**Background**

Glass works that cut panes and build insulating glass move heavy panes between cutting table, rack and line. Two people do this now, with a risk of cuts and breakage. We make handling gear for glass and sell it through dealers. We need a floor-mounted column jib with a vacuum frame, so that one person can do the work.

**Goals**

- Carry 250 kg, in dry panes from 1.1 x 1.4 m to 3 x 2 m.
- Pick up flat panes 0.45 to 1.2 m above the floor. Turn them upright and set a 2 m high pane on a support 0.4 m high.
- Serve pane centres 1.5 to 2.5 m from the slewing axis, short side along the jib, over at least 240 degrees.
- Raise at 120 mm/s empty and 50 mm/s loaded. Tilt at 15 degrees a second.
- At the low-vacuum warning, hold twice the pane's weight in every attitude. A failure of one vacuum path must not drop the pane.
- Hold the pane for five minutes after the air supply fails. If a hose bursts, it may sink at 25 mm/s at most.
- One careless movement must not release a hanging pane.

**Constraints**

- 200 a year, at a middle price.
- Clear hall height 4.4 m. Floor area 0.8 x 0.8 m. At most 15 kN pull on any floor anchor.
- At most 600 kg in all, put up by a dealer's fitters with a forklift.
- Each station has compressed air at 0.8 MPa with a G1/2 connection. Many have no electric supply nearby.
- Indoors, two shifts, with glass dust.
- We have an ordinary fabrication and machine shop. Suppliers nearby offer castings, mouldings, sheet work, coatings, drives, pneumatics and controls.

# The design

**What the pane asks of the crane**

The pane weighs 2.45 kN. I allow 130 kg for head and trolley, an estimate, so the jib carries about 3.7 kN. The lift raises about 3.6 kN. The worst cases are full reach for the steelwork, an upright pane for tilt and rod, and a pane at 63 degrees of tilt for the cups.

**Column and jib**

1. **The pivot stands before a corner of the column.** Before a flat face, the jib would meet the column after 180 degrees. With the 200 x 200 x 8 column turned 45 degrees and the axis 240 mm from its centre, the jib swings 270 degrees and ends flat on a rubber buffer at either side.

2. **Column and base.** At full reach the overturning moment is about 12.8 kN m, jib included. Across the diagonal the tube sees 12.8e6 / 267e3 = 48 MPa. Eight M20 anchors on a 600 mm square give 12.8e6 x 424 / 540,000 = 10 kN on the worst one. A 400 mm square would give 15 kN and use up the limit.

3. **A tied track.** The jib is two bent 4 mm S235 halves, welded along a top ridge, with a slot below. The trolley runs inside, away from dust. As a bare cantilever it would see 10.4e6 / 62.9e3 = 165 MPa and drop about 21 mm. A 40 x 40 x 4 tie takes most of that moment: at most 10.4e6 / 390 = 27 kN, or 50 MPa. The track keeps an estimated 3.1 kN m at its root, or 3.1e6 / 62.9e3 = 49 MPa, and about 10 MPa of thrust from the tie.

4. **Slewing bearings that forgive welding.** The bearings sit 544 mm apart and carry about 22 kN each, radially. Preloaded taper rollers would need the welded hubs in line. Spherical roller bearings 22208 take up the error. The lower one carries the weight; the upper one floats 3 mm on its pin, so nothing is shimmed.

5. **Trolley.** Four acetal wheels, tapered to the 15 degree flanges, centre the trolley. Two 19 mm rollers guide it in the 23 mm slot. Slewing and travel are by hand, as there may be no electric supply.

**Lifting with air alone**

6. **A long cylinder, not a hoist.** An electric chain hoist needs a supply, and on a hook close above it the head would lean far over under an upright pane. A cylinder is stiff, so the head hangs from a pivot at least 1.7 m above the tilt axis. An upright 2 m pane on a 0.4 m support puts the tilt axis at 1.4 m; a flat pane at 0.45 m puts it at 0.59 m. That is 810 mm of travel, so I take a 1000 mm stroke. At 0.7 MPa a 100 mm bore with a 25 mm rod pulls 0.7 x 7363 = 5.15 kN. An 80 mm bore gives 3.2 kN, too little.

7. **The rod points up and the barrel moves.** The valves then ride with the operator, and only one supply hose has to span the stroke. Above the rod, a spherical plain bearing lets the load settle. A swivel on two 7203 bearings passes the air through its spindle, so the head turns without end.

8. **One throttle sets both speeds.** Empty, the chamber stands at about 0.15 MPa; loaded, at 0.49. About 130 normal litres a minute gives 120 mm/s in the first case and 50 in the second. The throttle passes somewhat less against the loaded chamber, so it is set with the load on, and the empty head then rises a little faster.

9. **Holding.** A pilot-operated check valve sits on the head cap, ahead of any large hose. The one small line on the chamber's side starts at a 1 mm orifice. If it bursts, the load creeps down at an estimated 16 mm/s.

**Turning the pane upright**

10. **A hinge under the beam.** With the hinge on the beam's middle, the pane would hang 275 mm out and need 674 N m. Placed 135 mm lower, it needs 2450 x 0.14 = 343 N m. An 80 mm cylinder on a 127 mm lever gives 448 N m; a 63 mm one gives 278. A check valve on each port locks it.

    The rated pane, upright, hangs 200 mm ahead of the lift. Of its 490 N m, handle and box balance about 60, so at the top of the lift the head leans by 430 / (3600 x 1.7) = 0.07, or about 4 degrees. With the tilt stopped at 90 degrees, the operator would have to hold the pane plumb with 3600 x tan 4° = 250 N. The tilt therefore goes on to 94 degrees, where the pane hangs plumb by itself. This takes a stroke of 265 mm, and the crank pin sits far enough back to keep the rod 5 mm off the crank plate. The pane then clears its guards by 3 mm with the cups drawn flat; on stems 5 mm shorter it would press on them. The ends of the stroke stop the frame flat and at 94 degrees; the operator stops a lighter pane upright with the lever.

**Not dropping the pane**

11. **Eight 210 mm cups in two circuits.** At -60 kPa they pull 8 x 32,047 x 0.06 = 15.4 kN. With a friction of 0.5 on dry glass that holds 7.7 kN upright, and 7.7 / 1.12 = 6.9 kN at 63 degrees, where the weight also pulls the pane off. Each circuit has one cup on every arm, two in each row, so either carries the pane level. The two halves of the 80 x 80 x 4 beam, parted by the crank plate, serve as 5.5 litre reservoirs and save two tanks.

12. **Cups that fit the pane.** Arms and holders slide on their tubes, and each cup has its own shut-off valve. The inner four cups cover 0.94 x 1.19 m. Springs with 25 mm of travel and ball joints seat the lips.

13. **Release takes two actions.** A slide valve, a button and a load valve act in series. The load valve shuts above 0.18 MPa in the lift chamber, between the empty and the loaded head. Low vacuum blows a whistle and blocks raising.

**Making 200 a year**

- Laser- or plasma-cut plate, sawn tube and MAG welds make up the structure; this volume doesn't pay for casting patterns.
- Pins, hubs, axles and swivel parts are turned. Bearing seats are masked when painting.
- Hinge brackets are reamed in line after welding. The beam's lugs are drilled first and welded on a mandrel.
- The box hood and floor are bent or flat DC01 sheet; the manifolds are drilled aluminium.
- Cylinders, valves, ejectors, cups, bearings, seals and hoses are bought.

**Assembly and service**

1. Anchor the column and fit buffers and air inlet.
2. Press bearings and seals into the jib, slide it between the brackets and enter both pins.
3. Fit the inner track buffer, roll in the trolley, then fit the outer buffer and end cap.
4. Build the swivel onto the lift. Fit valves and gauge into the carrier's control box, then bolt the lift on.
5. Slide arms and holders onto the frame, clamp them and add the cups.
6. Pin the frame and tilt cylinder to the carrier and hang the head in the trolley.
7. Lay the hoses: 12 mm supply up the column, a spiral along the jib, a second one beside the rod. Set throttles and switch valves.

Each slewing bearing has a grease nipple in its pin.

**Check against the brief**

- 250 kg: met by calculation; the lift has 1.4 times the force it needs, the tilt 1.31. Overload to be tested.
- Pane sizes: met up to 175 kg; above that missed for the smallest, as it uses the inner four cups.
- Flat pick-up: met, 360 to 1360 mm for 450 to 1200.
- Upright 2 m pane: met, lower edge up to 500 mm for a 400 mm support. By calculation the rated pane hangs plumb at 90 + 4 = 94 degrees of tilt.
- Reach: met; the trolley runs from 403 to 2878 mm. A 2 m deep pane centred at 1.5 m clears the column at both ends of the swing: its edge is 500 mm from the axis, the column reaches 270 and its air inlet 334.
- Slewing: met, 270 degrees against 240.
- Height: met, 3.92 m over the top grease nipple, under 4.4 m. Base: met, 680 mm square within 800.
- Anchor pull: met, about 10 of 15 kN.
- Mass: estimated at 480 to 520 kg for a limit of 600, to be weighed.
- Speeds: to be tested.
- Twice the weight at warning: met on dry glass with all eight cups, 3.1 times upright and 2.8 times at 63 degrees; one circuit alone holds 1.4 times there. Missed for panes over 175 kg that only the inner four cups can reach: at 63 degrees, these hold 1.4 times 250 kg, and one circuit alone just 175 kg. The outer arms must slide in until all eight cups bear on such a pane; the ejectors and grip valves on the beam stand in their way and must move.
- Five minutes without air, and sinking after a burst: to be tested.
- Release: met, as it takes two actions. The load valve backs them up only for panes over about 20 kg. On the lift's lower stop the chamber can vent under load, and then only the two actions guard the release.
- Air only: met, 0.8 MPa at G1/2. Price: not costed; it needs quotes for 200 a year.
- Two shifts in glass dust: not shown. Weld fatigue has to be calculated, and wear of seals, bushes and wheels tested.
- Putting up by forklift: to be tried, with slinging points for column and jib still to be settled.

These weak spots remain:

- With the rated pane upright the head leans about 4 degrees at the top of the lift. That lean loads the rod's bush sideways, so bush and wear band are wearing parts. It also bends the rod's thread, at 250 x 262 / 588 = 111 MPa; the thread's fatigue life must be worked out before release.
- The handlebar rises with the head, from about 0.65 to 1.65 m. The buyer must be asked whether this suits the operators; if not, it needs a second bar at another height.
- Slew and travel have no brake. The loaded column leans about 5 mm per metre, which pulls the trolley outward with some 20 N. A friction brake on the trolley and one on the jib's pivot must keep a pane that is let go from drifting; their drag has to be set by test and adds to the operator's push.

The model that follows still lacks the arms' longer slide and the brakes. Both hold up its release.

design.py (build123d, millimetres) builds the pieces and their assembly, and ends with product, the parts list, where each made piece names the folder of its shop programs. Its other words: bodies: what moves as one, the first standing still; joins: how the copies of a body hold; joints: a tree, each at 0 in the pose drawn; stops: copies that meet at the end of a range; loops: pins that close a linkage; couples: gears, screws, belts and cables; springs: their two ends; cables: drawn only; order: each copy with the way it comes from, and how far; show: about six seconds of the product at work; stands: false if it is held, hung or bolted down; mounted: what a wall, door or bench holds; carries: the load of its use; yearly: how many are made in a year; spec: the ratings, loads, sizes and flows of such a product; drives: what moves each axis; tools: tool points with their payload; tolerances: datums, sizes and fits that matter, by piece. Part 1 of 4:

FILE: design.py
"""Column jib vacuum manipulator for glass: slewing jib, trolley, air lift and a tilting frame with eight cups."""
import math
from collections import namedtuple

from build123d import *


SLEW_POSE, TRAVEL_POSE, HEAD_POSE = 25, 1985, -13
PAYLOAD, AIR, VACUUM, MAIN = 250, 0.7, 0.6, 12  # kg, MPa, bar below the atmosphere, the supply hose

# Threads that are not metric coarse: major diameter, pitch
G18, G14, G38, G12 = (9.73, 0.907), (13.16, 1.337), (16.66, 1.337), (20.96, 1.814)  # ISO 228 G1/8, G1/4, G3/8, G1/2
ROD_THREAD, GLAND_THREAD, SPINDLE_THREAD, ADAPTOR_THREAD, NIPPLE_THREAD = (20, 1.5), (20, 1.5), (16, 1.5), (42, 1.5), (8, 1)
G14_CORE = 11.8
CLEAR = {4: 4.5, 5: 5.5, 6: 6.6, 8: 9, 10: 11, 12: 13, 20: 22}  # clearance holes
LEAD, MOUTH, RELIEF, UNDERCUT, SPACER_PLAY = 0.8, 0.5, 3, 1.1, 0.25  # lead-in chamfers of a shaft and of a reamed bore; a thread relief's width and depth
K5, N7, PRESS, SLIP = 0.01, 0.02, 0.03, 0.01  # how tight a bearing's journal, its housing and a pressed pin are; the play of a ring that slides on

# Column
HEIGHT, COLUMN, COLUMN_WALL, COLUMN_CORNER = 3900, 200, 8, 20
BASE, BASE_T, ANCHOR_SQUARE, DRAIN = 680, 20, 600, 40
GUSSET_LONG, GUSSET_HIGH, GUSSET_T, GUSSET_OFF, GUSSET_SNIPE = 210, 340, 12, 55, 15
BRACKET_T, BRACKET_NOSE, BRACKET_LAND, LOWER_BRACKET_Z = 20, 70, 8, 3260
COLUMN_LONG = HEIGHT - BASE_T - BRACKET_T
STOP_T, STOP_WIDE, STOP_HIGH, STOP_OFF, STOP_Z, STOP_SCREWS = 25, 40, 70, 58, 3400, 40  # slew buffers
GLANDS = [(48, 890), (-62, 3126)]  # across the front left face, height
INLET_OFF, INLET_Z, INLET_SCREWS = 40, 720, 80  # air inlet behind the column

# Track
TRACK_LONG, TRACK_WIDE, TRACK_HIGH, TRACK_T, TRACK_R, TRACK_Z = 3000, 90, 160, 4, 4, 3320
SLOT, LIP, FLANGE_SLOPE, RIDGE = 23, 27, 15, 22  # the trolley runs in a slot of 20 to 28, centred by its tapered wheels
TRACK_LINE = [((SLOT + TRACK_T) / 2, 0), ((SLOT + TRACK_T) / 2, LIP),
              ((TRACK_WIDE - TRACK_T) / 2, LIP + ((TRACK_WIDE - SLOT) / 2 - TRACK_T) * math.tan(math.radians(FLANGE_SLOPE))),
              ((TRACK_WIDE - TRACK_T) / 2, TRACK_HIGH - TRACK_T / 2), (TRACK_T / 2, TRACK_HIGH - TRACK_T / 2), (TRACK_T / 2, TRACK_HIGH + RIDGE)]
RIDGE_Z = TRACK_Z + TRACK_HIGH + RIDGE
BUFFER_D, BUFFER_BORE, BUFFER_LONG, BUFFER_UP, BUFFERS = 40, 17.5, 76, 130, (155, 2950)  # from the track's root
BUFFER_BOLTS = 100, 110  # the inner one is short and has a thin nut, so that it clears the column while the slew buffer gives
SLEEVE_D, SLEEVE_WALL, SLEEVE_LONG = 18, 2.5, 81.6
STIFFENER_X, STIFFENER_Z, STIFFENER_T = 136, (43, 105), 8  # backs the track's walls where they meet the slew buffers
BOSS_D, BOSS_WALL, BOSS_LONG = 20, 4.5, 55
CAP_T, CAP_FLAT, CAP_SIDE, CAP_LOW, CAP_TOP = 3, 91, 28, 35, 163

# Pivot
PIVOT = (COLUMN / 2 + STOP_T + TRACK_WIDE / 2) * math.sqrt(2)  # the track lies flat on a buffer at each end of the swing
SLEW = 135
POST_D, POST_WALL = 90, 8
BEARING_BORE, BEARING_D, BEARING_WIDE, BEARING_LAND, SEAL_BORE, SEAL_WIDE, SEAL_GAP = 40, 80, 23, 49, 60, 8, 5  # self-aligning bearing 22208 and its seal
HUB_D, HUB_HIGH, HUB_SPIGOT, HUB_ROOM, HUB_FLOOR, HUB_GAP = 105, 50, 12, 72, 42, 2
GREASE_OUT = 3  # spent grease leaves each hub at the back, between bearing and seal
FLOAT = 3  # the lower bearing carries the weight; the upper one floats on its pin, so nothing is shimmed or preloaded
PIN_FLANGE, PIN_FLANGE_T, PIN_CIRCLE, PIN_SCREWS, GREASE_WAY, NIPPLE_TAP = 108, 12, 86, 6, 7, 10
PIN_SHOULDER = BRACKET_T + HUB_GAP + SEAL_WIDE + SEAL_GAP
PIN_LONG = PIN_SHOULDER + BEARING_WIDE + FLOAT
POST_Z = LOWER_BRACKET_Z + BRACKET_T + HUB_GAP + HUB_HIGH
POST_LONG = HEIGHT - BRACKET_T - HUB_GAP - FLOAT - HUB_HIGH - POST_Z

# Jib
SADDLE_WIDE, SADDLE_BACK, SADDLE_FRONT, SADDLE_T, SADDLES = 70, 32, 80, 10, (3350, 3480, 3780, 3809)  # join track and tie to the post
ROOT_T, ROOT_WIDE, ROOT_BELOW = 8, 102, 6
TRACK_X = SADDLE_FRONT + ROOT_T
WEB_LONG, WEB_HIGH = 265, 155
TIE, TIE_WALL, TIE_LONG, TIE_FALL, TIE_Z, TIE_PLATE = 40, 4, 2730, 6, 3808, 76
CHEEK_T, CHEEK_X, CHEEK_LONG, CHEEK_NOSE = 6, 2470, 355, 45
TIE_PACKER_T, TIE_PACKER_Z, TIE_PACKER_X, TIE_PACKER_LONG = 15, (-12, 8), 2400, 300  # set the cheeks over the track's walls
WIRE_Y, HOSE_BRACKET_X, HOSE_BRACKET_T, WIRE_ROOT_Z, COUPLING_Z, COUPLING_D = 155, 400, 6, 3495, 3395, 16
WIRE_POST, WIRE_POST_LONG, WIRE_POST_TAP, WIRE_SETTING = 22, 122, 24, 10  # two nuts on each terminal set the wire's sag

# Trolley, heights from the track's underside
TROLLEY_T, TROLLEY_LONG, TROLLEY_TOP, TROLLEY_SHELF, TROLLEY_KEEL, TROLLEY_LOW, WHEELBASE = 12, 280, 145, 21, 190, -30, 150
WHEEL_D, WHEEL_WIDE, WHEEL_Y, WHEEL_LIP, WHEEL_EYE = 80, 18, 28, 2.5, 30
BORE_CLIP_D, BORE_CLIP_GROOVE, BORE_CLIP_T, BORE_CLIP_EYE = 37, 1.6, 1.5, 30  # circlip DIN 472 35
AXLE_D, AXLE_SEAT, AXLE_COLLAR, AXLE_COLLAR_T, WHEEL_BEARING_D, WHEEL_BEARING_WIDE = 15, 20, 24, 4, 35, 11  # bearing 6202
WHEEL_BEARING_Y = WHEEL_Y + WHEEL_WIDE / 2 - WHEEL_LIP - WHEEL_BEARING_WIDE
AXLE_CLIP_Y = WHEEL_BEARING_Y + WHEEL_BEARING_WIDE + 0.1
AXLE_LONG = 2 * (AXLE_CLIP_Y + 3)
ROLLER_D, ROLLER_BORE, ROLLER_WIDE, ROLLER_X, ROLLER_SPACER, ROLLER_TAP = 19, 6, 6, 122, 3, 15  # guide rollers 626
PACKER_T, PACKER_LONG, PACKER_HIGH, HANGER_T, HANGER_R, HANGER_LONG, HANGER_TOP, HANGER_DOWN, HANGER_PIN = 6, 170, 22, 8, 28, 158, -1.4, -62, 16
TOW_X, TOW_Y, TOW_UP, TOW_T, TOW_WIDE = -45, 100, -26, 6, 40
HANGER_GAP = TROLLEY_T + 2 * PACKER_T
HANGER_PLAY = 1.4  # of ball and spacers between the cheeks, whose gap is three plates as rolled
BALL_Z = TRACK_Z + HANGER_DOWN

# Hanger and swivel
EYE_R, EYE_T, EYE_LONG, EYE_NECK, EYE_FOOT, EYE_RECESS, EYE_SUNK = 26, 12, 83, 30, 38, 40.25, 3  # a recess in the collar centres the eye
SWAY_D, SWAY_WIDE, SWAY_RING, SWAY_BALL, SWAY = 30, 14, 10, 25, 12  # spherical plain bearing GE16
COLLAR_D, COLLAR_T, COLLAR_GAP, SPINDLE_SHOULDER, SPINDLE_LONG, SWIVEL_WASHER, SWIVEL_NUT = 50, 28, 2, 23, 100, 2.5, 14.8
THRUST_BORE, THRUST_D, THRUST_WIDE, THRUST_STEP, THRUST_STEP_D = 17, 40, 12, 8, 33  # two bearings 7203
HOUSING_D, HOUSING_LONG, SIGHT_D, SIGHT_Z = 50, 86, 8, 49  # two holes take a hook spanner, and show the nut and its circlip
ADAPTOR_PILOT, ADAPTOR_IN, ADAPTOR_FLANGE, ADAPTOR_LONG, ADAPTOR_NOSE, ADAPTOR_FLATS, ADAPTOR_TAP, ADAPTOR_LOCK = 15, 32, 4, 98, 40, 36, 33, 5.5
AIR_WAY, UNION_D, UNION_BORE, UNION_DEEP, UNION_IN, UNION_OUT, UNION_TAP = 7, 14, 14.2, 18, 17, 47, 11  # the air passes through the swivel, so the head turns without end
O_RING, O_RING_CORD, O_RING_GROOVE, O_RING_WIDE, O_RING_Z = 10.5, 2, 10.8, 2.65, 91  # seals the spindle's tip in the adaptor
COLLAR_Z = BALL_Z - EYE_LONG + EYE_SUNK
HOUSING_Z = COLLAR_Z - COLLAR_T - COLLAR_GAP
ADAPTOR_Z = HOUSING_Z - HOUSING_LONG + ADAPTOR_IN

# Cylinders to ISO 15552: rod M20 x 1.5, four M10 in each cap
Size = namedtuple("Size", "bore barrel cap square nose nose_high piston rod_out port")
LIFT_SIZE, TILT_SIZE = Size(100, 107, 114, 89, 55, 26, 62, 51, G12), Size(80, 86, 95, 72, 45, 24, 52, 46, G38)
ROD_D, ROD_END, ROD_NUT, END_T, END_SPIGOT, TIE_ROD_D = 25, 40, 10, 38, 4, 10
LIFT_STROKE, STOP_TUBE = 1000, 40  # the stop tube keeps rod bush and wear band 140 apart for the moment of an upright pane
TILT_STROKE, TILT_EYE, CLEVIS, CLEVIS_LONG = 265, 36, 40, 80
LIFT_BARREL, TILT_BARREL = LIFT_STROKE + LIFT_SIZE.piston + STOP_TUBE, TILT_STROKE + TILT_SIZE.piston
TILT_SHUT = TILT_EYE + 2 * END_T + TILT_BARREL + TILT_SIZE.rod_out + ROD_NUT + CLEVIS_LONG  # from pin to pin

# Carrier: y runs from the beam's middle away from the operator
LIFT_AHEAD = 60  # the lift stands ahead of the beam, which balances handle, box and tilt cylinder
BEAM_Z, BEAM, BEAM_WALL, BEAM_LONG, BEAM_CAP_T = 1090, 80, 4, 1067, 20
YOKE_T, YOKE_R, YOKE_WIDE, YOKE_FRONT, YOKE_BACK, YOKE_HIGH, YOKE_TOP, YOKE_SHOULDER, YOKE_CLIP, YOKE_GAP = 10, 12, 390, -70, 82, 82, 280, 38, 30, 10
YOKE_Z = BEAM_Z + BEAM / 2 + YOKE_GAP
ARM_WIDE, ARM_HIGH, ARM_WALL, ARM_BACK, BOX_Y, GROMMET_HOLE, GROMMET_Y = 100, 40, 3, 55, -770, 40, -300
ARM_Z = YOKE_Z + YOKE_T + ARM_HIGH / 2
ARM_TOP = ARM_Z + ARM_HIGH / 2
SEAT_T, SEAT_WIDE, FLANGE_T, FLANGE_WIDE, FLANGE_DEEP, FLANGE_BOLTS, FLANGE_SINK = 10, 180, 12, 172, 120, (144, 76), 22.8
LIFT_Z = ARM_TOP + SEAT_T + FLANGE_T
LIFT_TOP = LIFT_Z + 2 * END_T + LIFT_BARREL
ROD_SHOULDER = ADAPTOR_Z - ADAPTOR_LONG - ROD_NUT
LIFT_POSE = ROD_SHOULDER - LIFT_TOP - LIFT_SIZE.rod_out  # how far the lift stands below its top
ROD_Z = LIFT_Z + END_T + LIFT_POSE
SHELF_T, SHELF_X, REGULATOR_X, REGULATOR_Y, REGULATOR_SCREWS = 4, (30, 122), 88, 44, 28
GUARD_X, GUARD_Z, GUARD_D, GUARD_HIGH = 112, 1201, 40, 25  # the two screws in the yoke hold rubber guards that keep an upright pane off the steel
RECEIVER_Y, RECEIVER_D, RECEIVER_NECK, RECEIVER_HIGH = 36, 66, 26, 290  # behind the lift's barrel
BLOCKER, BLOCKER_Z, BLOCKER_SCREWS, BLOCKER_SCREW_UP = (60, 20, 36), 1166, 40, 10  # the valve that stops raising, behind the yoke

# Tilt: the hinge lies low under the beam, which keeps an upright pane near the lift, and the ends of the cylinder's stroke are its stops
TILT, HINGE_Z, HINGE_X, HINGE_T, HINGE_R, HINGE_THROAT, HINGE_BACK, HINGE_KNEE, HINGE_TOP = 94, 955, 70, 25, 26, 48, 100, 90, 255  # 4 degrees past upright, as the head leans under the rated pane
TILT_PIN, TILT_PIN_HEAD, TILT_PIN_HEAD_T, TILT_BUSH, LUG_T, LUG_GAP, LUG_FOOT = 20, 28, 5, 25, 12, 27, 64
LUG_HOLE, MANDREL_HOLE = 20.25, 30  # the beam's lugs are drilled first, and welded on a mandrel that passes through the crank
CRANK_T, CRANK_LAND, CRANK_R, CRANK_Y, CRANK_Z, CROSSING_Y, CROSSING_Z = 15, 3, 25, -169.6, 891, -42, 1000  # four vacuum hoses cross through the crank
ANCHOR_Z, ANCHOR_R, ANCHOR_FOOT, ANCHOR_FOOT_T = 1084, 23, 96, 8
ANCHOR_Y = CRANK_Y - math.sqrt(TILT_SHUT ** 2 - (ANCHOR_Z - CRANK_Z) ** 2)

# Control box
BOX_WIDE, BOX_DEEP, BOX_HIGH, BOX_SLOPE, BOX_T, BOX_R, BOX_BACK_T, BOX_RELIEF = 320, 135, 110, 24, 2, 2, 6, 1
PANEL = BOX_DEEP / math.cos(math.radians(BOX_SLOPE))
BOX_LOW, BOX_FRONT = ARM_TOP - BOX_HIGH, BOX_Y - BOX_BACK_T - BOX_DEEP
GAUGE_DOWN, GAUGE_D, GAUGE_RIM, GAUGE_DEEP = 62, 63, 86, 24
LEVER_X, LEVER_DOWN, LEVER_NECK, LEVER_THROW, VALVE_WIDE, VALVE_DEEP = 95, 92, 22, 18, 24, 34
BAR_D, BAR_WALL, BAR_LONG, BAR_Y, BAR_Z, GRIP_D, GRIP_LONG = 25, 2, 610, -868, 1101, 34, 125
SLIDE_X, SLIDE_Z, SLIDE_BLOCK, SLIDE_GAP, SLIDE_SLEEVE, SLIDE_SCREWS, SLIDE_KNOB, WINDOW_HIGH = 98, 1102, 24, 48, 36, 68, 28, 20
RAIL_WIDE, RAIL_LONG, RAIL_T, RAIL_SCREWS, FLOOR_T, TILT_HOSES_Z = 16, 126, 6, 90, 1, 1152
LOGIC, LOGIC_DEEP, LOGIC_Z, LOGIC_PITCH, LOGIC_SCREWS, LOGIC_PORTS = 28, 24, 1100, 36, 18, 9  # a row of five signal valves inside the box's back
BUTTON_X, BUTTON_D, BUTTON_TRAVEL = 120, 18, 3  # on the box's back, where nothing bumps them: release on the left, lowering without air on the right

# Frame
SOCKET, SOCKET_WALL, SOCKET_LONG, ARMS_X = 90, 3, 65, (-1025, -320, 320, 1025)
CROSS, CROSS_WALL, CROSS_LONG, CROSS_CAP_T, CROSS_CAP = 50, 3, 1070, 3, 46
HOLDER, HOLDER_WALL, HOLDER_LONG, ROW_Y, GUIDE = 60, 3, 60, 490, 35
PLAY = (SOCKET - BEAM) / 2 - SOCKET_WALL  # a side, for the tubes' tolerances, coats and seams; the clamp screws draw sockets and holders to one side by it
CROSS_Z = BEAM_Z + PLAY - (SOCKET + CROSS) / 2
GUIDE_TOP = CROSS_Z - PLAY + HOLDER / 2
STEM_OUT = (HOLDER + GUIDE) / 2 - PLAY
CLAMP_BOSS_D, CLAMP_BOSS_T, CLAMP_SCREW, PAD_D, PAD_T, PAD_PLAY = 32, 13, 16, 25, 6, 0.5  # each screw presses through a pad
END_PIN_D, END_PIN_LONG, END_PIN_Y, ARM_STOP, ARM_STOP_TAP = 6, 60, 527, 13, 15  # a pin keeps each holder on its arm, and a screw's head each arm on the beam
GRIP_PORT, EJECTOR_PORT, PORT_BOSS_D, PORT_BOSS_T = 570, 830, 25, 12  # each half of the beam is a vacuum reservoir
MANIFOLD, MANIFOLD_PAD, MANIFOLD_Y, MANIFOLD_PITCH, MANIFOLD_SCREWS, GALLERY = (40, 90, 20), (44, 54, 6), 115, 30, (13, 15), 8.8

# Cups
CUP_D, CUP_HIGH, CUP_Z, CUP_BODY, CUP_PLATE, CUP_PORT = 210, 52, 815, 155, 14, 50
CUP_HUB, CUP_HUB_T, CUP_HUB_HIGH, CUP_HUB_FOOT, CUP_HUB_TOP, CUP_HUB_CIRCLE, CUP_HUB_MOUTH = 62, 6, 31, 40, 35, 51, 21.5
STEM_D, STEM_BALL, STEM_THREAD, STEM_UNDERCUT, STEM_END, STEM_CLIP, BUSH_D, BUSH_LONG, CUP_TILT = 18, 28, 12, 1.3, 24, 26, 20, 20, 7
SEAT_D, SEAT_FLANGE, SEAT_TUBE, CUP_TRAVEL = 30, 3, 21, 25
CUP_COLLAR, CUP_COLLAR_SQUEEZE = 32, 0.5  # a rubber collar keeps each cup square to its stem
SPRING_D, SPRING_WIRE, SPRING_COILS, SPRING_FREE = 27, 2.5, 10, 95
STEM_Z = CUP_Z + CUP_HIGH + STEM_BALL / 2 + 0.2  # the ball's centre
STEM_SHOULDER = GUIDE_TOP - STEM_Z
SEAT_Z = STEM_Z + STEM_CLIP + 1.2
SPRING_LONG = GUIDE_TOP - HOLDER - SEAT_Z - SEAT_FLANGE
CLIPS = {14: (13.4, 1.1, 1, 20), 15: (14.3, 1.1, 1, 21), 18: (17, 1.3, 1.2, 25), 20: (19, 1.3, 1.2, 27)}  # DIN 471: groove, its width, ring, outside

UP = (Align.CENTER, Align.CENTER, Align.MIN)
X, Y, Z = Vector(1, 0, 0), Vector(0, 1, 0), Vector(0, 0, 1)
SIDES = (-1, 1)


# Sketches and features that many pieces share

def plane(x, y, z, up=Z, side=None):
    """A plane through a point that faces up; side is its own x."""
    return Plane((x, y, z), side or (Y if abs(up.X) > 0.9 else X), up)


def at(x, y, z, up=Z, side=None):
    return Location(plane(x, y, z, up, side))


def outline(*corners, eye=None):
    """A polygon, counter-clockwise; a third number rounds that corner. With eye (x, y, r) it is closed by tangents to that circle."""
    points = [c[:2] for c in corners]
    if eye:
        turns = [math.atan2(y - eye[1], x - eye[0]) + way * math.acos(eye[2] / math.dist((x, y), eye[:2])) for (x, y), way in ((points[-1], 1), (points[0], -1))]
        points += [(eye[0] + eye[2] * math.cos(t), eye[1] + eye[2] * math.sin(t)) for t in turns]
    with BuildSketch() as sketch:
        Polygon(*points, align=None)
        if eye:
            with Locations(eye[:2]):
                Circle(eye[2])
        for x, y, radius in (c for c in corners if len(c) == 3):
            fillet(sketch.vertices().sort_by_distance((x, y, 0))[0], radius)
    return sketch.sketch


def half(*corners):
    """The half section (r, z) of a round piece."""
    return Plane.XZ * outline(*corners)


def hollow(wide, high, wall, corner=None):
    """A cold-formed rectangular hollow section."""
    corner = corner or 2 * wall
    with BuildSketch() as sketch:
        RectangleRounded(wide, high, corner)
        RectangleRounded(wide - 2 * wall, high - 2 * wall, corner - wall, mode=Mode.SUBTRACT)
    return sketch.sketch


def folded(line, thickness, radius):
    """The section of bent sheet, from the corners of its middle line."""
    with BuildSketch() as sketch:
        with BuildLine():
            FilletPolyline(*line, radius=radius + thickness / 2)
        trace(line_width=thickness)
    return sketch.sketch


def drill(d, depth, *spots, point=False):
    """Holes from planes or (x, y) into the piece; point leaves a 118 degree drill's cone."""
    with Locations(*spots):
        Cylinder(d / 2, depth, align=UP, mode=Mode.SUBTRACT)
        if point:
            with Locations((0, 0, depth)):
                Cone(d / 2, 0, 0.3 * d, align=UP, mode=Mode.SUBTRACT)


def tap(d, pitch, depth, *spots):
    """Blind tapped holes: the core is drilled three pitches further."""
    drill(d - pitch, depth + 3 * pitch, *spots, point=True)
    drill(d, depth, *spots)


def ream(d, depth, *spots):
    """Bores for a press fit, with a lead-in."""
    drill(d, depth, *spots)
    with Locations(*spots):
        Cone(d / 2 + MOUTH, d / 2 - MOUTH, 2 * MOUTH, align=UP, mode=Mode.SUBTRACT)


def rod(d, length, *spots):
    with Locations(*spots or [(0, 0)]):
        Cylinder(d / 2, length, align=UP)


def block(x, y, z, corner=0):
    """A block between pairs of x, y and z; corner rounds its upright edges."""
    with BuildSketch(Plane.XY.offset(z[0])) as sketch:
        with Locations((sum(x) / 2, sum(y) / 2)):
            RectangleRounded(x[1] - x[0], y[1] - y[0], corner) if corner else Rectangle(x[1] - x[0], y[1] - y[0])
    extrude(sketch.sketch, z[1] - z[0])


def hexagon(flats, low, high):
    with BuildSketch(Plane.XY.offset(low)) as sketch:
        RegularPolygon(flats / 2, 6, major_radius=False)
    extrude(sketch.sketch, high - low)


def about(size, middle=0):
    return middle - size / 2, middle + size / 2


def grid(wide, deep):
    return [(x, y) for x in about(wide) for y in about(deep)]


def circle_of(d, count, start=0):
    return [(d / 2 * math.cos(a), d / 2 * math.sin(a)) for a in (math.radians(start + 360 * k / count) for k in range(count))]


def ring(outside, bore, length):
    with BuildPart() as part:
        rod(outside, length)
        drill(bore, length, (0, 0))
    return part.part


def flange_height(y, face):
    """The height of the track's running flange at y: its upper face (1) or its lower one (-1)."""
    slope = math.radians(FLANGE_SLOPE)
    return LIP + (y - TRACK_LINE[1][0]) * math.tan(slope) + face * TRACK_T / 2 / math.cos(slope)


AXLE_UP = flange_height(WHEEL_Y, 1) + WHEEL_D / 2 - 0.04
BOSS_Y = SLOT / 2 + TRACK_T + BOSS_D / 2
BOSSES = [(0, TRACK_HIGH + RIDGE + BOSS_D / 2), *((s * BOSS_Y, flange_height(BOSS_Y, -1) - BOSS_D / 2 / math.cos(math.radians(FLANGE_SLOPE))) for s in SIDES)]
ANCHORS = [(x * ANCHOR_SQUARE / 2, y * ANCHOR_SQUARE / 2) for x in (-1, 0, 1) for y in (-1, 0, 1) if x or y]
PIN_HOLES = circle_of(PIN_CIRCLE, PIN_SCREWS)
END_HOLES, TILT_HOLES = (grid(size.square, size.square) for size in (LIFT_SIZE, TILT_SIZE))
LOGIC_XS = [k * LOGIC_PITCH for k in range(-2, 3)]
LOGIC_HOLES = [x for middle in LOGIC_XS for x in about(LOGIC_SCREWS, middle)]
CUP_HOLES = circle_of(CUP_HUB_CIRCLE, 4, 45)
MANIFOLD_HOLES = [(s * MANIFOLD_SCREWS[0], s * MANIFOLD_SCREWS[1]) for s in SIDES]
FLOOR_HOLES = grid(BOX_WIDE - 2 * BOX_T - RAIL_WIDE, RAIL_SCREWS)


# Column

def make_base_plate():
    with BuildPart() as part:
        block(about(BASE), about(BASE), (0, BASE_T), 10)
        drill(CLEAR[20], BASE_T, *ANCHORS)  # M20 anchors
        drill(DRAIN, BASE_T, (0, 0))  # drains and vents the column
    return part.part


COLUMN_GLANDS = [plane(-COLUMN / 2, across, z - BASE_T, X) for across, z in GLANDS]
COLUMN_STOPS = [p for z in about(STOP_SCREWS, STOP_Z - BASE_T) for p in (plane(-COLUMN / 2, STOP_OFF, z, X), plane(STOP_OFF, -COLUMN / 2, z, Y))]
COLUMN_INLET = [plane(INLET_OFF, COLUMN / 2, z, -Y) for z in about(INLET_SCREWS, INLET_Z - BASE_T)]


def make_column():
    with BuildPart() as part:
        extrude(hollow(COLUMN, COLUMN, COLUMN_WALL, COLUMN_CORNER), COLUMN_LONG)
        drill(GLAND_THREAD[0], COLUMN_WALL, *COLUMN_GLANDS)
        drill(8, COLUMN_WALL, *COLUMN_STOPS, *COLUMN_INLET)
    return part.part


def make_gusset():
    with BuildPart() as part:
        s = GUSSET_SNIPE
        extrude(outline((s, 0), (GUSSET_LONG, 0), (GUSSET_LONG, s), (s, GUSSET_HIGH), (0, GUSSET_HIGH), (0, s)), GUSSET_T)
    return part.part


def bracket(*corners):
    """A pivot bracket about the slew axis; its corners are given from the column's centre."""
    with BuildPart() as part:
        extrude(outline(*[(x, y + PIVOT, *r) for x, y, *r in corners], eye=(0, 0, BRACKET_NOSE)), BRACKET_T)
        drill(SEAL_BORE, BRACKET_T, (0, 0))
        drill(10, BRACKET_T, *PIN_HOLES)
    return part.part


def make_top_bracket():
    reach = (COLUMN / 2 + BRACKET_LAND) * math.sqrt(2)
    return bracket((reach, 0, 12), (0, reach, 12), (-reach, 0, 12))


def make_lower_bracket():
    corner, heel, toe = COLUMN / math.sqrt(2), 120, 11
    side = [(heel + toe, heel - corner - toe), (heel, heel - corner)]
    return bracket(*side, (0, -corner, COLUMN_CORNER - 2), *[(-x, y) for x, y in reversed(side)])


def make_pivot_pin():
    with BuildPart() as part:
        flange, body, journal = PIN_FLANGE / 2, SEAL_BORE / 2 - 0.025, (BEARING_BORE - SLIP) / 2
        revolve(half((0, -PIN_FLANGE_T), (flange - LEAD, -PIN_FLANGE_T), (flange, LEAD - PIN_FLANGE_T), (flange, 0), (body, 0), (body, PIN_SHOULDER - 3.5), (body - LEAD, PIN_SHOULDER - 1.5),
                     (BEARING_LAND / 2, PIN_SHOULDER - 1.5), (BEARING_LAND / 2, PIN_SHOULDER), (journal, PIN_SHOULDER), (journal, PIN_LONG - 2), (journal - LEAD, PIN_LONG), (0, PIN_LONG)))
        drill(CLEAR[10], PIN_FLANGE_T, *[(x, y, -PIN_FLANGE_T) for x, y in PIN_HOLES])
        drill(GREASE_WAY, PIN_FLANGE_T + PIN_LONG, (0, 0, -PIN_FLANGE_T))
        drill(NIPPLE_THREAD[0], NIPPLE_TAP, (0, 0, -PIN_FLANGE_T))
    return part.part


# Jib

POST_VENT = plane(-POST_D / 2, 0, POST_LONG / 2, X)


def make_post():
    with BuildPart() as part:
        rod(POST_D, POST_LONG)
        drill(POST_D - 2 * POST_WALL, POST_LONG, (0, 0))
        drill(5, 2 * POST_WALL, POST_VENT)
    return part.part


HUB_OUTLET = plane(-HUB_D / 2, 0, SEAL_WIDE + SEAL_GAP / 2, X)


def make_pivot_hub():
    """Its spigot enters the tightest raw tube; a jig holds both hubs in line for welding, and the bearings take up what is left."""
    with BuildPart() as part:
        seat, deep, spigot, top = (BEARING_D - N7) / 2, SEAL_WIDE + SEAL_GAP + BEARING_WIDE, POST_D / 2 - POST_WALL - 1, HUB_HIGH + HUB_SPIGOT
        revolve(half((seat + LEAD, 0), (HUB_D / 2 - LEAD, 0), (HUB_D / 2, LEAD), (HUB_D / 2, HUB_HIGH), (spigot, HUB_HIGH), (spigot, top - LEAD), (spigot - LEAD, top),
                     (0, top), (0, HUB_FLOOR), (HUB_ROOM / 2, HUB_FLOOR), (HUB_ROOM / 2, deep), (seat, deep), (seat, 2)))
        drill(GREASE_OUT, HUB_D / 4, HUB_OUTLET)
    return part.part


def make_saddle():
    with BuildPart() as part:
        block((SADDLE_BACK, SADDLE_FRONT), about(SADDLE_WIDE), (0, SADDLE_T))
        drill(POST_D, SADDLE_T, (0, 0))
    return part.part


def make_root_plate():
    with BuildPart() as part:
        block(about(ROOT_WIDE), (-ROOT_BELOW, TRACK_HIGH + RIDGE), (0, ROOT_T), 8)
    return part.part


def make_root_web():
    with BuildPart() as part:
        extrude(outline((0, 0), (WEB_LONG, 0), (WEB_LONG, 12), (25, WEB_HIGH), (0, WEB_HIGH)), ROOT_T)
    return part.part


def track_half(holes):
    with BuildPart() as part:
        extrude(Plane.YZ * folded(TRACK_LINE, TRACK_T, TRACK_R), TRACK_LONG, dir=X)
        drill(CLEAR[12], TRACK_T, *[plane(x, TRACK_WIDE / 2, BUFFER_UP, -Y) for x in holes])
    return part.part


def make_far_track():
    return track_half(BUFFERS)


def make_near_track():
    """Lies end for end."""
    return track_half([TRACK_LONG - x for x in BUFFERS])


def make_track_stiffener():
    """The track's halves are tacked on it and on gauge blocks of its width; after welding the slot is gauged and pressed true."""
    with BuildPart() as part:
        block(about(TRACK_WIDE - 2 * TRACK_T), STIFFENER_Z, (0, STIFFENER_T))
    return part.part


def make_tie():
    with BuildPart() as part:
        extrude(Plane.YZ.offset(-TIE) * hollow(TIE, TIE, TIE_WALL), TIE_LONG + TIE, dir=X)
        split(bisect_by=Plane.YZ.rotated((0, -TIE_FALL, 0)))
    return part.part


def make_tie_plate():
    with BuildPart() as part:
        block(about(SADDLE_WIDE), about(TIE_PLATE), (0, ROOT_T), 6)
    return part.part


def make_tie_packer():
    with BuildPart() as part:
        block((0, TIE_PACKER_LONG), about(TIE_PACKER_T), TIE_PACKER_Z)
    return part.part


def make_tie_cheek():
    """Its top edge follows the tie's middle line."""
    back, front = (TIE_Z - TRACK_Z - TRACK_HIGH - (CHEEK_X + x - TRACK_X) * math.tan(math.radians(TIE_FALL)) for x in (0, CHEEK_LONG - CHEEK_NOSE))
    with BuildPart() as part:
        extrude(outline((0, 0), (CHEEK_LONG, 0), (CHEEK_LONG, 24, 5), (CHEEK_LONG - CHEEK_NOSE, front), (0, back, 5)), CHEEK_T)
    return part.part


def make_cap_boss():
    return ring(BOSS_D, BOSS_D - 2 * BOSS_WALL, BOSS_LONG)


def end_cap_face():
    flat, top = CAP_FLAT / 2, BOSSES[0][1]
    return outline((-flat, CAP_TOP), (-flat, CAP_LOW), (-BOSS_Y - 14, 2, 6), (BOSS_Y + 14, 2, 6), (flat, CAP_LOW), (flat, CAP_TOP), eye=(0, top, 16))


def make_end_cap():
    with BuildPart() as part:
        extrude(end_cap_face(), CAP_T)
        side = CAP_FLAT / 2 + 1.5 * CAP_T
        line = [(-side, CAP_T - CAP_SIDE), (-side, CAP_T / 2), (side, CAP_T / 2), (side, CAP_T - CAP_SIDE)]
        extrude(Plane.XZ.offset(-CAP_LOW) * folded(line, CAP_T, CAP_T), CAP_TOP - CAP_LOW, dir=Y)
        drill(CLEAR[10], CAP_T, *BOSSES)
    return part.part


def make_track_buffer():
    return ring(BUFFER_D, BUFFER_BORE, BUFFER_LONG)


def make_buffer_sleeve():
    return ring(SLEEVE_D, SLEEVE_D - 2 * SLEEVE_WALL, SLEEVE_LONG)


def make_hose_bracket():
    """Behind the track"""
    with BuildPart() as part:
        wall, low, wire = TRACK_WIDE / 2, COUPLING_Z - TRACK_Z - 19, WIRE_ROOT_Z - TRACK_Z
        extrude(outline((wall, TRACK_HIGH - 12), (wall, low), (WIRE_Y + 20, low, 12), eye=(WIRE_Y, wire, 16)), HOSE_BRACKET_T)
        drill(CLEAR[6], HOSE_BRACKET_T, (WIRE_Y, wire))
        drill(COUPLING_D + 0.5, HOSE_BRACKET_T, (WIRE_Y, COUPLING_Z - TRACK_Z))
    return part.part


WIRE_POST_EYE = plane(0, -WIRE_POST / 2, WIRE_Y - TRACK_WIDE / 2, Y)


def make_wire_post():
    """The nut of the outer buffer bolt; it carries the hose's guide wire."""
    with BuildPart() as part:
        hexagon(WIRE_POST, 0, WIRE_POST_LONG)
        tap(12, 1.75, WIRE_POST_TAP, (0, 0))
        drill(CLEAR[6], WIRE_POST, WIRE_POST_EYE)
    return part.part


# Trolley

TROLLEY_AXLES = [(x, AXLE_UP) for x in about(WHEELBASE)]
AXLE_BORES = [plane(x, y, TROLLEY_T, -Z) for x, y in TROLLEY_AXLES]
TROLLEY_ROLLERS = [plane(s * ROLLER_X, TROLLEY_SHELF, TROLLEY_T / 2, Y) for s in SIDES]


def make_trolley_plate():
    with BuildPart() as part:
        side = [(TROLLEY_KEEL / 2, TROLLEY_LOW, 5), (TROLLEY_KEEL / 2, TROLLEY_SHELF, 6), (TROLLEY_LONG / 2, TROLLEY_SHELF, 3), (TROLLEY_LONG / 2, TROLLEY_TOP, 5)]
        extrude(outline(*side, *[(-x, y, r) for x, y, r in reversed(side)]), TROLLEY_T)
        ream(AXLE_SEAT, TROLLEY_T, *AXLE_BORES)
        tap(6, 1, ROLLER_TAP, *TROLLEY_ROLLERS)
    return part.part


def make_packer():
    """Spreads the cheeks."""
    with BuildPart() as part:
        block(about(PACKER_LONG), (TROLLEY_LOW, TROLLEY_LOW + PACKER_HIGH), (0, PACKER_T), 3)
    return part.part


def make_trolley_cheek():
    """Keeps the trolley from lifting: it runs just under the track's lip."""
    with BuildPart() as part:
        x = HANGER_LONG / 2
        extrude(outline((x, TROLLEY_LOW - 4, 5), (x, HANGER_TOP, 3), (-x, HANGER_TOP, 3), (-x, TROLLEY_LOW - 4, 5), eye=(0, HANGER_DOWN, HANGER_R)), HANGER_T)
        drill(HANGER_PIN, HANGER_T, (0, HANGER_DOWN))
    return part.part


def make_tow_arm():
    with BuildPart() as part:
        root = HANGER_GAP / 2 + HANGER_T
        extrude(outline((-TOW_WIDE / 2, root), (TOW_WIDE / 2, root), eye=(0, TOW_Y, TOW_WIDE / 2)), TOW_T)
        drill(GLAND_THREAD[0], TOW_T, (0, TOW_Y))
    return part.part


def clip_groove(d, z):
    """The groove of a DIN 471 ring, upward from z."""
    bottom, wide = CLIPS[d][:2]
    revolve(half((bottom / 2, z), (d, z), (d, z + wide), (bottom / 2, z + wide)), mode=Mode.SUBTRACT)


def make_axle():
    """Pressed in up to its collar; each bearing lies between a shoulder and a circlip, whatever the plate's thickness."""
    with BuildPart() as part:
        seat, body, journal, face, end = (AXLE_SEAT + PRESS) / 2, AXLE_SEAT / 2 - 0.2, (AXLE_D + K5) / 2, TROLLEY_T / 2, AXLE_LONG / 2
        side = [(body, WHEEL_BEARING_Y), (journal, WHEEL_BEARING_Y), (journal, end - LEAD), (journal - LEAD, end), (0, end)]
        middle = [(body, -face), (seat, 1 - face), (seat, face), (AXLE_COLLAR / 2, face), (AXLE_COLLAR / 2, face + AXLE_COLLAR_T), (body, face + AXLE_COLLAR_T)]
        revolve(half(*[(r, -z) for r, z in reversed(side)], *middle, *side))
        clip_groove(AXLE_D, AXLE_CLIP_Y)
        clip_groove(AXLE_D, -AXLE_CLIP_Y - CLIPS[AXLE_D][1])
    return part.part


WHEEL_GROOVE = WHEEL_WIDE - WHEEL_LIP - WHEEL_BEARING_WIDE - BORE_CLIP_GROOVE


def make_wheel():
    """Tapered to the running flange; the bearing enters from the large side, and lies between a lip and a circlip."""
    with BuildPart() as part:
        taper, seat, deep = math.tan(math.radians(FLANGE_SLOPE)) * WHEEL_WIDE / 2, WHEEL_BEARING_D / 2 - 0.04, WHEEL_WIDE - WHEEL_LIP
        revolve(half((seat + LEAD, 0), (WHEEL_D / 2 + taper, 0, 1), (WHEEL_D / 2 - taper, WHEEL_WIDE, 1), (WHEEL_EYE / 2, WHEEL_WIDE), (WHEEL_EYE / 2, deep), (seat, deep), (seat, LEAD)))
        drill(BORE_CLIP_D, BORE_CLIP_GROOVE, (0, 0, WHEEL_GROOVE))
    return part.part


def make_roller_spacer():
    return ring(9.5, ROLLER_BORE + SPACER_PLAY, ROLLER_SPACER)


# Hanger and swivel

def make_hanger_eye():
    with BuildPart() as part:
        side = [(EYE_FOOT / 2, -EYE_LONG), (EYE_NECK / 2, -0.6 * EYE_LONG, 40)]
        extrude(outline(*[(-x, *rest) for x, *rest in reversed(side)], *side, eye=(0, 0, EYE_R)), EYE_T)
        ream(SWAY_D - PRESS, EYE_T, plane(0, 0, EYE_T, -Z))
    return part.part


def make_hanger_spacer():
    return ring(HANGER_PIN + 3.5, HANGER_PIN + SPACER_PLAY, (HANGER_GAP - SWAY_WIDE - HANGER_PLAY) / 2)


SPINDLE_SEAT = COLLAR_T + COLLAR_GAP
SPINDLE_NECK = SPINDLE_SEAT + 2 * THRUST_WIDE + THRUST_STEP - 1
SPINDLE_NUT = SPINDLE_NECK + 1 + SWIVEL_WASHER
SPINDLE_TIP = SPINDLE_NUT + SWIVEL_NUT
SPINDLE_CLIP, SPINDLE_PORT = SPINDLE_TIP + 0.5, plane(-COLLAR_D / 2, 0, UNION_IN, X)


def union_port(spot, radius):
    """Tapped Rp1/4, and drilled on into the air way."""
    drill(G14_CORE, radius - 3, spot, point=True)
    drill(G14[0], UNION_TAP, spot)


def make_swivel_spindle():
    """Stands on its collar; in the crane it hangs the other way up. The eye's weld closes the air way at the top."""
    with BuildPart() as part:
        collar, journal, thread, tip = COLLAR_D / 2, (THRUST_BORE - SLIP) / 2, SPINDLE_THREAD[0] / 2, UNION_D / 2
        revolve(half((0, 0), (collar - 2, 0), (collar, 2), (collar, COLLAR_T), (SPINDLE_SHOULDER / 2, COLLAR_T), (SPINDLE_SHOULDER / 2, SPINDLE_SEAT), (journal, SPINDLE_SEAT),
                     (journal, SPINDLE_NECK - 1), (thread, SPINDLE_NECK), (thread - UNDERCUT, SPINDLE_NECK), (thread - UNDERCUT, SPINDLE_NECK + RELIEF), (thread, SPINDLE_NECK + RELIEF),
                     (thread, SPINDLE_TIP - 1), (tip, SPINDLE_TIP), (tip, SPINDLE_LONG - 2), (tip - LEAD, SPINDLE_LONG), (0, SPINDLE_LONG)))
        clip_groove(UNION_D, SPINDLE_CLIP)  # the circlip keeps the nut from backing off
        revolve(half((O_RING_GROOVE / 2, O_RING_Z), (collar, O_RING_Z), (collar, O_RING_Z + O_RING_WIDE), (O_RING_GROOVE / 2, O_RING_Z + O_RING_WIDE)), mode=Mode.SUBTRACT)
        drill(EYE_RECESS, EYE_SUNK, (0, 0))
        drill(AIR_WAY, SPINDLE_LONG, (0, 0))
        union_port(SPINDLE_PORT, COLLAR_D / 2)
    return part.part


def make_swivel_spacer():
    """Matched to the housing's step: the nut clamps the inner rings solid, and not through the balls."""
    return ring(SPINDLE_SHOULDER, THRUST_BORE + SPACER_PLAY, THRUST_STEP)


HOUSING_THREAD, HOUSING_RELIEF = HOUSING_LONG - ADAPTOR_IN + ADAPTOR_PILOT - 1, ADAPTOR_THREAD[0] + 0.6
HOUSING_LOCK = plane(-HOUSING_D / 2, 0, HOUSING_LONG - ADAPTOR_IN + ADAPTOR_LOCK, X)
HOUSING_SIGHTS = [plane(0, s * HOUSING_D / 2, SIGHT_Z, -s * Y) for s in SIDES]


def make_swivel_housing():
    with BuildPart() as part:
        skin, seat, step, thread = HOUSING_D / 2, (THRUST_D - N7) / 2, THRUST_STEP_D / 2, ADAPTOR_THREAD[0] / 2
        revolve(half((seat + LEAD, 0), (skin - LEAD, 0), (skin, LEAD), (skin, HOUSING_LONG), (thread, HOUSING_LONG), (thread, HOUSING_THREAD), (HOUSING_RELIEF / 2, HOUSING_THREAD),
                     (HOUSING_RELIEF / 2, HOUSING_THREAD - RELIEF), (seat, HOUSING_THREAD - RELIEF), (seat, THRUST_WIDE + THRUST_STEP), (step, THRUST_WIDE + THRUST_STEP),
                     (step, THRUST_WIDE), (seat, THRUST_WIDE), (seat, LEAD)))
        drill(CLEAR[5], HOUSING_D / 4, HOUSING_LOCK)
        drill(SIGHT_D, HOUSING_D / 4, *HOUSING_SIGHTS)
    return part.part


PILOT_D, LOCK_TAP = THRUST_D - 0.08, 7
ADAPTOR_PORT, ADAPTOR_SCREW = plane(ADAPTOR_FLATS / 2, 0, UNION_OUT, -X), plane(0, -PILOT_D / 2, ADAPTOR_LOCK, Y)


def make_rod_adaptor():
    """Its pilot centres it on the spindle's tip. The lock screw's hole is spotted through the housing once the thread is tight."""
    with BuildPart() as part:
        pilot, thread, skin, nose, flange, bore = PILOT_D / 2, ADAPTOR_THREAD[0] / 2, HOUSING_D / 2, ADAPTOR_NOSE / 2, ADAPTOR_IN + ADAPTOR_FLANGE, UNION_BORE / 2
        revolve(half((0, UNION_DEEP), (bore, UNION_DEEP), (bore, 2), (bore + LEAD, 0), (pilot - LEAD, 0), (pilot, LEAD), (pilot, ADAPTOR_PILOT), (thread, ADAPTOR_PILOT + 1),
                     (thread, ADAPTOR_IN - RELIEF), (thread - UNDERCUT, ADAPTOR_IN - RELIEF), (thread - UNDERCUT, ADAPTOR_IN), (skin, ADAPTOR_IN),
                     (skin, flange - LEAD), (skin - LEAD, flange), (nose, flange), (nose, ADAPTOR_LONG - LEAD), (nose - LEAD, ADAPTOR_LONG), (0, ADAPTOR_LONG)))
        tap(*ROD_THREAD, ADAPTOR_TAP, plane(0, 0, ADAPTOR_LONG, -Z))
        with Locations(*[(s * (ADAPTOR_FLATS / 2 + 5), 0, flange + 1) for s in SIDES]):
            Box(10, ADAPTOR_NOSE, ADAPTOR_LONG, align=UP, mode=Mode.SUBTRACT)  # spanner flats
        drill(AIR_WAY, UNION_OUT + 1, (0, 0), point=True)
        union_port(ADAPTOR_PORT, ADAPTOR_FLATS / 2)
        tap(5, 0.8, LOCK_TAP, ADAPTOR_SCREW)
    return part.part


# Carrier

def make_regulator_shelf():
    with BuildPart() as part:
        block(SHELF_X, (-LIFT_SIZE.cap / 2, REGULATOR_Y + 26), (0, SHELF_T), 6)
        drill(CLEAR[10], SHELF_T, *END_HOLES[2:])
        drill(CLEAR[5], SHELF_T, *[(x, REGULATOR_Y) for x in about(REGULATOR_SCREWS, REGULATOR_X)])
    return part.part


def make_cylinder_flange():
    with BuildPart() as part:
        block(about(FLANGE_WIDE), about(FLANGE_DEEP), (0, FLANGE_T), 8)
        drill(CLEAR[10], FLANGE_T, *grid(*FLANGE_BOLTS))
        drill(LIFT_SIZE.nose + 1, FLANGE_T, (0, 0))  # takes the cap's spigot, ISO 15552
        with Locations(*[plane(x, y, 0, -Z) for x, y in END_HOLES]):
            CounterSinkHole(CLEAR[10] / 2, FLANGE_SINK / 2, FLANGE_T, 90)  # ISO 10642 M10
    return part.part


SEAT_BOLTS, SEAT_TAPS = ([(x, y - LIFT_AHEAD) for x in about(FLANGE_BOLTS[0])] for y in about(FLANGE_BOLTS[1]))  # the yoke leaves no room for nuts at the back


def make_seat_plate():
    with BuildPart() as part:
        x, front, back = SEAT_WIDE / 2, -LIFT_AHEAD - FLANGE_DEEP / 2, YOKE_BACK - YOKE_T  # it reaches back to the yoke's wall, and backs the hinge brackets
        extrude(outline((x, front, 8), (x, back), (-x, back), (-x, front, 8)), SEAT_T)
        drill(CLEAR[10], SEAT_T, *SEAT_BOLTS)
        drill(10, SEAT_T, *SEAT_TAPS)
        drill(12, SEAT_T, (0, RECEIVER_Y))
    return part.part


YOKE_SCREWS = [plane(s * GUARD_X, YOKE_BACK, GUARD_Z - YOKE_Z, -Y) for s in SIDES]
YOKE_TAPS = [plane(x, YOKE_BACK, BLOCKER_Z + BLOCKER_SCREW_UP - YOKE_Z, -Y) for x in about(BLOCKER_SCREWS)]


def make_yoke():
    with BuildPart() as part:
        x, wall = YOKE_WIDE / 2, YOKE_BACK - YOKE_T / 2
        extrude(Plane.YZ * folded([(YOKE_FRONT, YOKE_T / 2), (wall, YOKE_T / 2), (wall, YOKE_HIGH)], YOKE_T, YOKE_R), x, both=True)
        for s in SIDES:
            extrude(outline((s * x, YOKE_FRONT), (s * x, YOKE_FRONT + YOKE_CLIP), (s * (x - YOKE_CLIP), YOKE_FRONT)), YOKE_T, mode=Mode.SUBTRACT)
            extrude(Plane.XZ * outline((s * x, YOKE_SHOULDER), (s * x, YOKE_HIGH), (s * YOKE_TOP / 2, YOKE_HIGH)), YOKE_BACK, dir=Y, mode=Mode.SUBTRACT)
        drill(CLEAR[10], YOKE_T, *YOKE_SCREWS)
        drill(5, YOKE_T, *YOKE_TAPS)
    return part.part


ARM_HOLE = plane(0, GROMMET_Y, ARM_HIGH / 2, -Z)


def make_handle_arm():
    with BuildPart() as part:
        extrude(Plane.XZ.offset(-BOX_Y) * hollow(ARM_WIDE, ARM_HIGH, ARM_WALL), ARM_BACK - BOX_Y, dir=Y)
        drill(GROMMET_HOLE, ARM_WALL, ARM_HOLE)
    return part.part


ANCHOR_FOOT_Z = ARM_Z - ARM_HIGH / 2 - ANCHOR_FOOT_T


def make_anchor_foot():
    """Leads the tilt cylinder's thrust into the side walls of the arm."""
    with BuildPart() as part:
        block(about(ARM_WIDE), about(ANCHOR_FOOT), (0, ANCHOR_FOOT_T), 4)
    return part.part


def make_anchor_lug():
    with BuildPart() as part:
        foot, top = ANCHOR_FOOT / 2 - 8, ANCHOR_FOOT_Z - ANCHOR_Z
        extrude(outline((foot, top), (-foot, top), eye=(0, 0, ANCHOR_R)), LUG_T)
        drill(TILT_PIN, LUG_T, (0, 0))
    return part.part


def make_hinge_bracket():
    """Welded all round to the yoke's wall, bend and floor, and reaches round under the beam; about its pin."""
    with BuildPart() as part:
        floor = YOKE_Z - HINGE_Z
        extrude(outline((HINGE_BACK, HINGE_KNEE, 80), (HINGE_BACK, HINGE_TOP, 12), (YOKE_BACK, HINGE_TOP), (YOKE_BACK, floor, YOKE_R + YOKE_T), (HINGE_THROAT, floor),
                        (HINGE_THROAT, HINGE_KNEE, 30), eye=(0, 0, HINGE_R)), HINGE_T)
        ream(TILT_BUSH, HINGE_T, plane(0, 0, HINGE_T, -Z))
    return part.part


def clevis_pin(grip):
    with BuildPart() as part:
        head, shank, end = TILT_PIN_HEAD / 2, TILT_PIN / 2 - 0.03, grip + 6
        revolve(half((0, -TILT_PIN_HEAD_T), (head - LEAD, -TILT_PIN_HEAD_T), (head, LEAD - TILT_PIN_HEAD_T), (head, 0), (shank, 0), (shank, end - 2), (shank - LEAD, end), (0, end)))
        clip_groove(TILT_PIN, grip)
    return part.part


PIN_SHIM_T = 1  # chosen to suit the lugs as welded
HINGE_GRIP, CRANK_GRIP = LUG_GAP + 2 * LUG_T + PIN_SHIM_T + 0.4, CLEVIS + 0.5


def make_hinge_pin():
    return clevis_pin(HINGE_GRIP)


def make_crank_pin():
    return clevis_pin(CRANK_GRIP)

# Control box; the hood lies in its panel's frame, with the origin on the panel's upper edge

def on_panel(y, z):
    """A point of the carrier's side view, in the panel's frame."""
    p = Vector(y - BOX_Y + BOX_BACK_T, z - ARM_TOP).rotate(Axis.Z, -BOX_SLOPE)
    return p.X, p.Y


FOLD = BOX_R + BOX_T
PANEL_BACK = -FOLD * math.tan(math.radians(BOX_SLOPE))
PANEL_FRONT = -PANEL + FOLD * math.tan(math.radians(90 - BOX_SLOPE) / 2)  # where the front bend starts
HOOD_SIDE = [(PANEL_BACK, -FOLD), (PANEL_FRONT + BOX_RELIEF, -FOLD), on_panel(BOX_FRONT, ARM_TOP - BOX_DEEP * math.tan(math.radians(BOX_SLOPE)) - 2 * FOLD),
             on_panel(BOX_FRONT, BOX_LOW), on_panel(BOX_Y - BOX_BACK_T, BOX_LOW)]
HOOD_FRONT = BOX_WIDE - 2 * FOLD - 2 * BOX_RELIEF
PANEL_HOLES = [(0, -GAUGE_DOWN, GAUGE_D + 0.5), *((s * LEVER_X, -LEVER_DOWN, LEVER_NECK + 0.5) for s in SIDES)]


def make_box_hood():
    with BuildPart() as part:
        side, mid = (BOX_WIDE - BOX_T) / 2, -BOX_T / 2
        extrude(Plane.XZ * folded([(-side, -2 * BOX_HIGH), (-side, mid), (side, mid), (side, -2 * BOX_HIGH)], BOX_T, BOX_R), 2 * PANEL, both=True)
        extrude(Plane.YZ * outline((PANEL_BACK, 0), (PANEL_FRONT + BOX_RELIEF, 0), *HOOD_SIDE[1:], HOOD_SIDE[0]), BOX_WIDE, both=True, mode=Mode.INTERSECT)
        knee = -PANEL - mid * math.tan(math.radians(90 - BOX_SLOPE) / 2)
        extrude(Plane.YZ * folded([(-PANEL / 2, mid), (knee, mid), on_panel(BOX_FRONT - mid, BOX_LOW)], BOX_T, BOX_R), HOOD_FRONT / 2, both=True)
        for x, y, d in PANEL_HOLES:
            drill(d, BOX_T, (x, y, -BOX_T))
        drill(BAR_D + 0.3, BOX_WIDE, plane(-BOX_WIDE / 2, *on_panel(BAR_Y, BAR_Z), X))
        front = plane(SLIDE_X, *on_panel(BOX_FRONT, SLIDE_Z), Y.rotate(Axis.X, -BOX_SLOPE))
        with BuildSketch(front):
            RectangleRounded(SLIDE_GAP + 2, WINDOW_HIGH, 4)
            with Locations(*[(x, 0) for x in about(SLIDE_SCREWS)]):
                Circle(CLEAR[4] / 2)
        extrude(amount=BOX_T, mode=Mode.SUBTRACT)
    return part.part


def make_box_back():
    with BuildPart() as part:
        block(about(BOX_WIDE), (BOX_LOW - ARM_Z, ARM_HIGH / 2), (0, BOX_BACK_T), 3)
        with BuildSketch():
            RectangleRounded(ARM_WIDE - 2 * ARM_WALL, ARM_HIGH - 2 * ARM_WALL, ARM_WALL)  # hoses pass into the arm
        extrude(amount=BOX_BACK_T, mode=Mode.SUBTRACT)
        drill(GROMMET_HOLE, BOX_BACK_T, (LEVER_X, TILT_HOSES_Z - ARM_Z))
        drill(LEVER_NECK + 0.5, BOX_BACK_T, *[(s * BUTTON_X, LOGIC_Z - ARM_Z) for s in SIDES])
        drill(CLEAR[4], BOX_BACK_T, *[(x, LOGIC_Z - ARM_Z) for x in LOGIC_HOLES])
    return part.part


def make_box_rail():
    with BuildPart() as part:
        block(about(RAIL_WIDE), about(RAIL_LONG), (0, RAIL_T), 2)
        drill(5, RAIL_T, *[(0, y) for y in about(RAIL_SCREWS)])
    return part.part


def make_box_floor():
    with BuildPart() as part:
        block(about(BOX_WIDE), about(BOX_DEEP), (0, FLOOR_T), 3)
        drill(CLEAR[5], FLOOR_T, *FLOOR_HOLES)
        with BuildSketch():
            with GridLocations(20, 1, 7, 1):
                SlotOverall(60, 5, rotation=90)  # the valves exhaust here
        extrude(amount=FLOOR_T, mode=Mode.SUBTRACT)
    return part.part


def make_handlebar():
    return ring(BAR_D, BAR_D - 2 * BAR_WALL, BAR_LONG)


# Frame

BEAM_PORTS = [plane(x - CRANK_T / 2, BEAM / 2, 0, -Y) for x in (GRIP_PORT, EJECTOR_PORT)]


def make_beam_half():
    with BuildPart() as part:
        extrude(Plane.YZ * hollow(BEAM, BEAM, BEAM_WALL), BEAM_LONG)
        drill(PORT_BOSS_D + SPACER_PLAY, BEAM_WALL, *BEAM_PORTS)
    return part.part


def make_port_boss():
    """Let into the beam, welded and ground flush, so that the sockets slide over it."""
    return ring(PORT_BOSS_D, G14[0], PORT_BOSS_T)


ARM_STOP_HOLE = plane((BEAM - BEAM_WALL) / 2, 0, ARM_STOP, -X)


def make_beam_cap():
    """The stop screw's hole is blind, so the reservoir stays tight."""
    with BuildPart() as part:
        block(about(BEAM - BEAM_WALL), about(BEAM - BEAM_WALL), (0, BEAM_CAP_T), 1.5 * BEAM_WALL)
        tap(8, 1.25, ARM_STOP_TAP, ARM_STOP_HOLE)
    return part.part


def make_crank_plate():
    """Parts the two reservoirs, and reaches under the arm to the tilt cylinder; about its pin."""
    with BuildPart() as part:
        y, z = about(BEAM + 2 * CRANK_LAND, -CRANK_Y), about(BEAM + 2 * CRANK_LAND, BEAM_Z - CRANK_Z)
        corner, hinge = 2 * BEAM_WALL + CRANK_LAND, HINGE_Z - CRANK_Z
        extrude(outline((y[1], hinge - 40, 50), (y[1], z[1], corner), (y[0], z[1], corner), (y[0], z[0] + 25, 30), (CLEVIS + 5, CRANK_R, 30), eye=(0, 0, CRANK_R)), CRANK_T)
        ream(TILT_BUSH, CRANK_T, plane(0, 0, CRANK_T, -Z))
        drill(MANDREL_HOLE, CRANK_T, (-CRANK_Y, hinge))
        drill(GROMMET_HOLE, CRANK_T, (CROSSING_Y - CRANK_Y, CROSSING_Z - CRANK_Z))
    return part.part


def make_hinge_lug():
    with BuildPart() as part:
        top = BEAM_Z - BEAM / 2 - HINGE_Z
        extrude(outline((LUG_FOOT / 2, top), (-LUG_FOOT / 2, top), eye=(0, 0, HINGE_R)), LUG_T)
        drill(LUG_HOLE, LUG_T, (0, 0))
    return part.part


SOCKET_SCREWS = [plane(0, 0, SOCKET / 2, -Z), plane(0, -SOCKET / 2, 0, Y)]


def make_arm_socket():
    """The tube's seam lies on a screw's side, where the play gathers; so does the cup holder's."""
    with BuildPart() as part:
        extrude(Plane.YZ * hollow(SOCKET, SOCKET, SOCKET_WALL), SOCKET_LONG / 2, both=True)
        drill(CLAMP_BOSS_D + SPACER_PLAY, SOCKET_WALL, *SOCKET_SCREWS)
    return part.part


def make_clamp_boss():
    """Let into the wall of a socket or holder, flush inside; the pad draws back into it."""
    with BuildPart() as part:
        rod(CLAMP_BOSS_D, CLAMP_BOSS_T)
        drill(PAD_D + PAD_PLAY, PAD_T, (0, 0))
        drill(8, CLAMP_BOSS_T, (0, 0))
    return part.part


def make_clamp_pad():
    """Spreads the screw's force on the tube's wall and coat."""
    with BuildPart() as part:
        rod(PAD_D, PAD_T)
    return part.part


END_PINS = [plane(0, s * END_PIN_Y, CROSS / 2, -Z) for s in SIDES]


def make_cross_arm():
    with BuildPart() as part:
        extrude(Plane.XZ * hollow(CROSS, CROSS, CROSS_WALL), CROSS_LONG / 2, both=True)
        drill(END_PIN_D, CROSS, *END_PINS)  # these also vent the arm
    return part.part


def make_manifold_pad():
    with BuildPart() as part:
        block(about(MANIFOLD_PAD[0]), about(MANIFOLD_PAD[1]), (0, MANIFOLD_PAD[2]), 3)
        drill(5, MANIFOLD_PAD[2], *MANIFOLD_HOLES)
    return part.part


def make_arm_cap():
    with BuildPart() as part:
        block(about(CROSS_CAP), about(CROSS_CAP), (0, CROSS_CAP_T), 4)
    return part.part
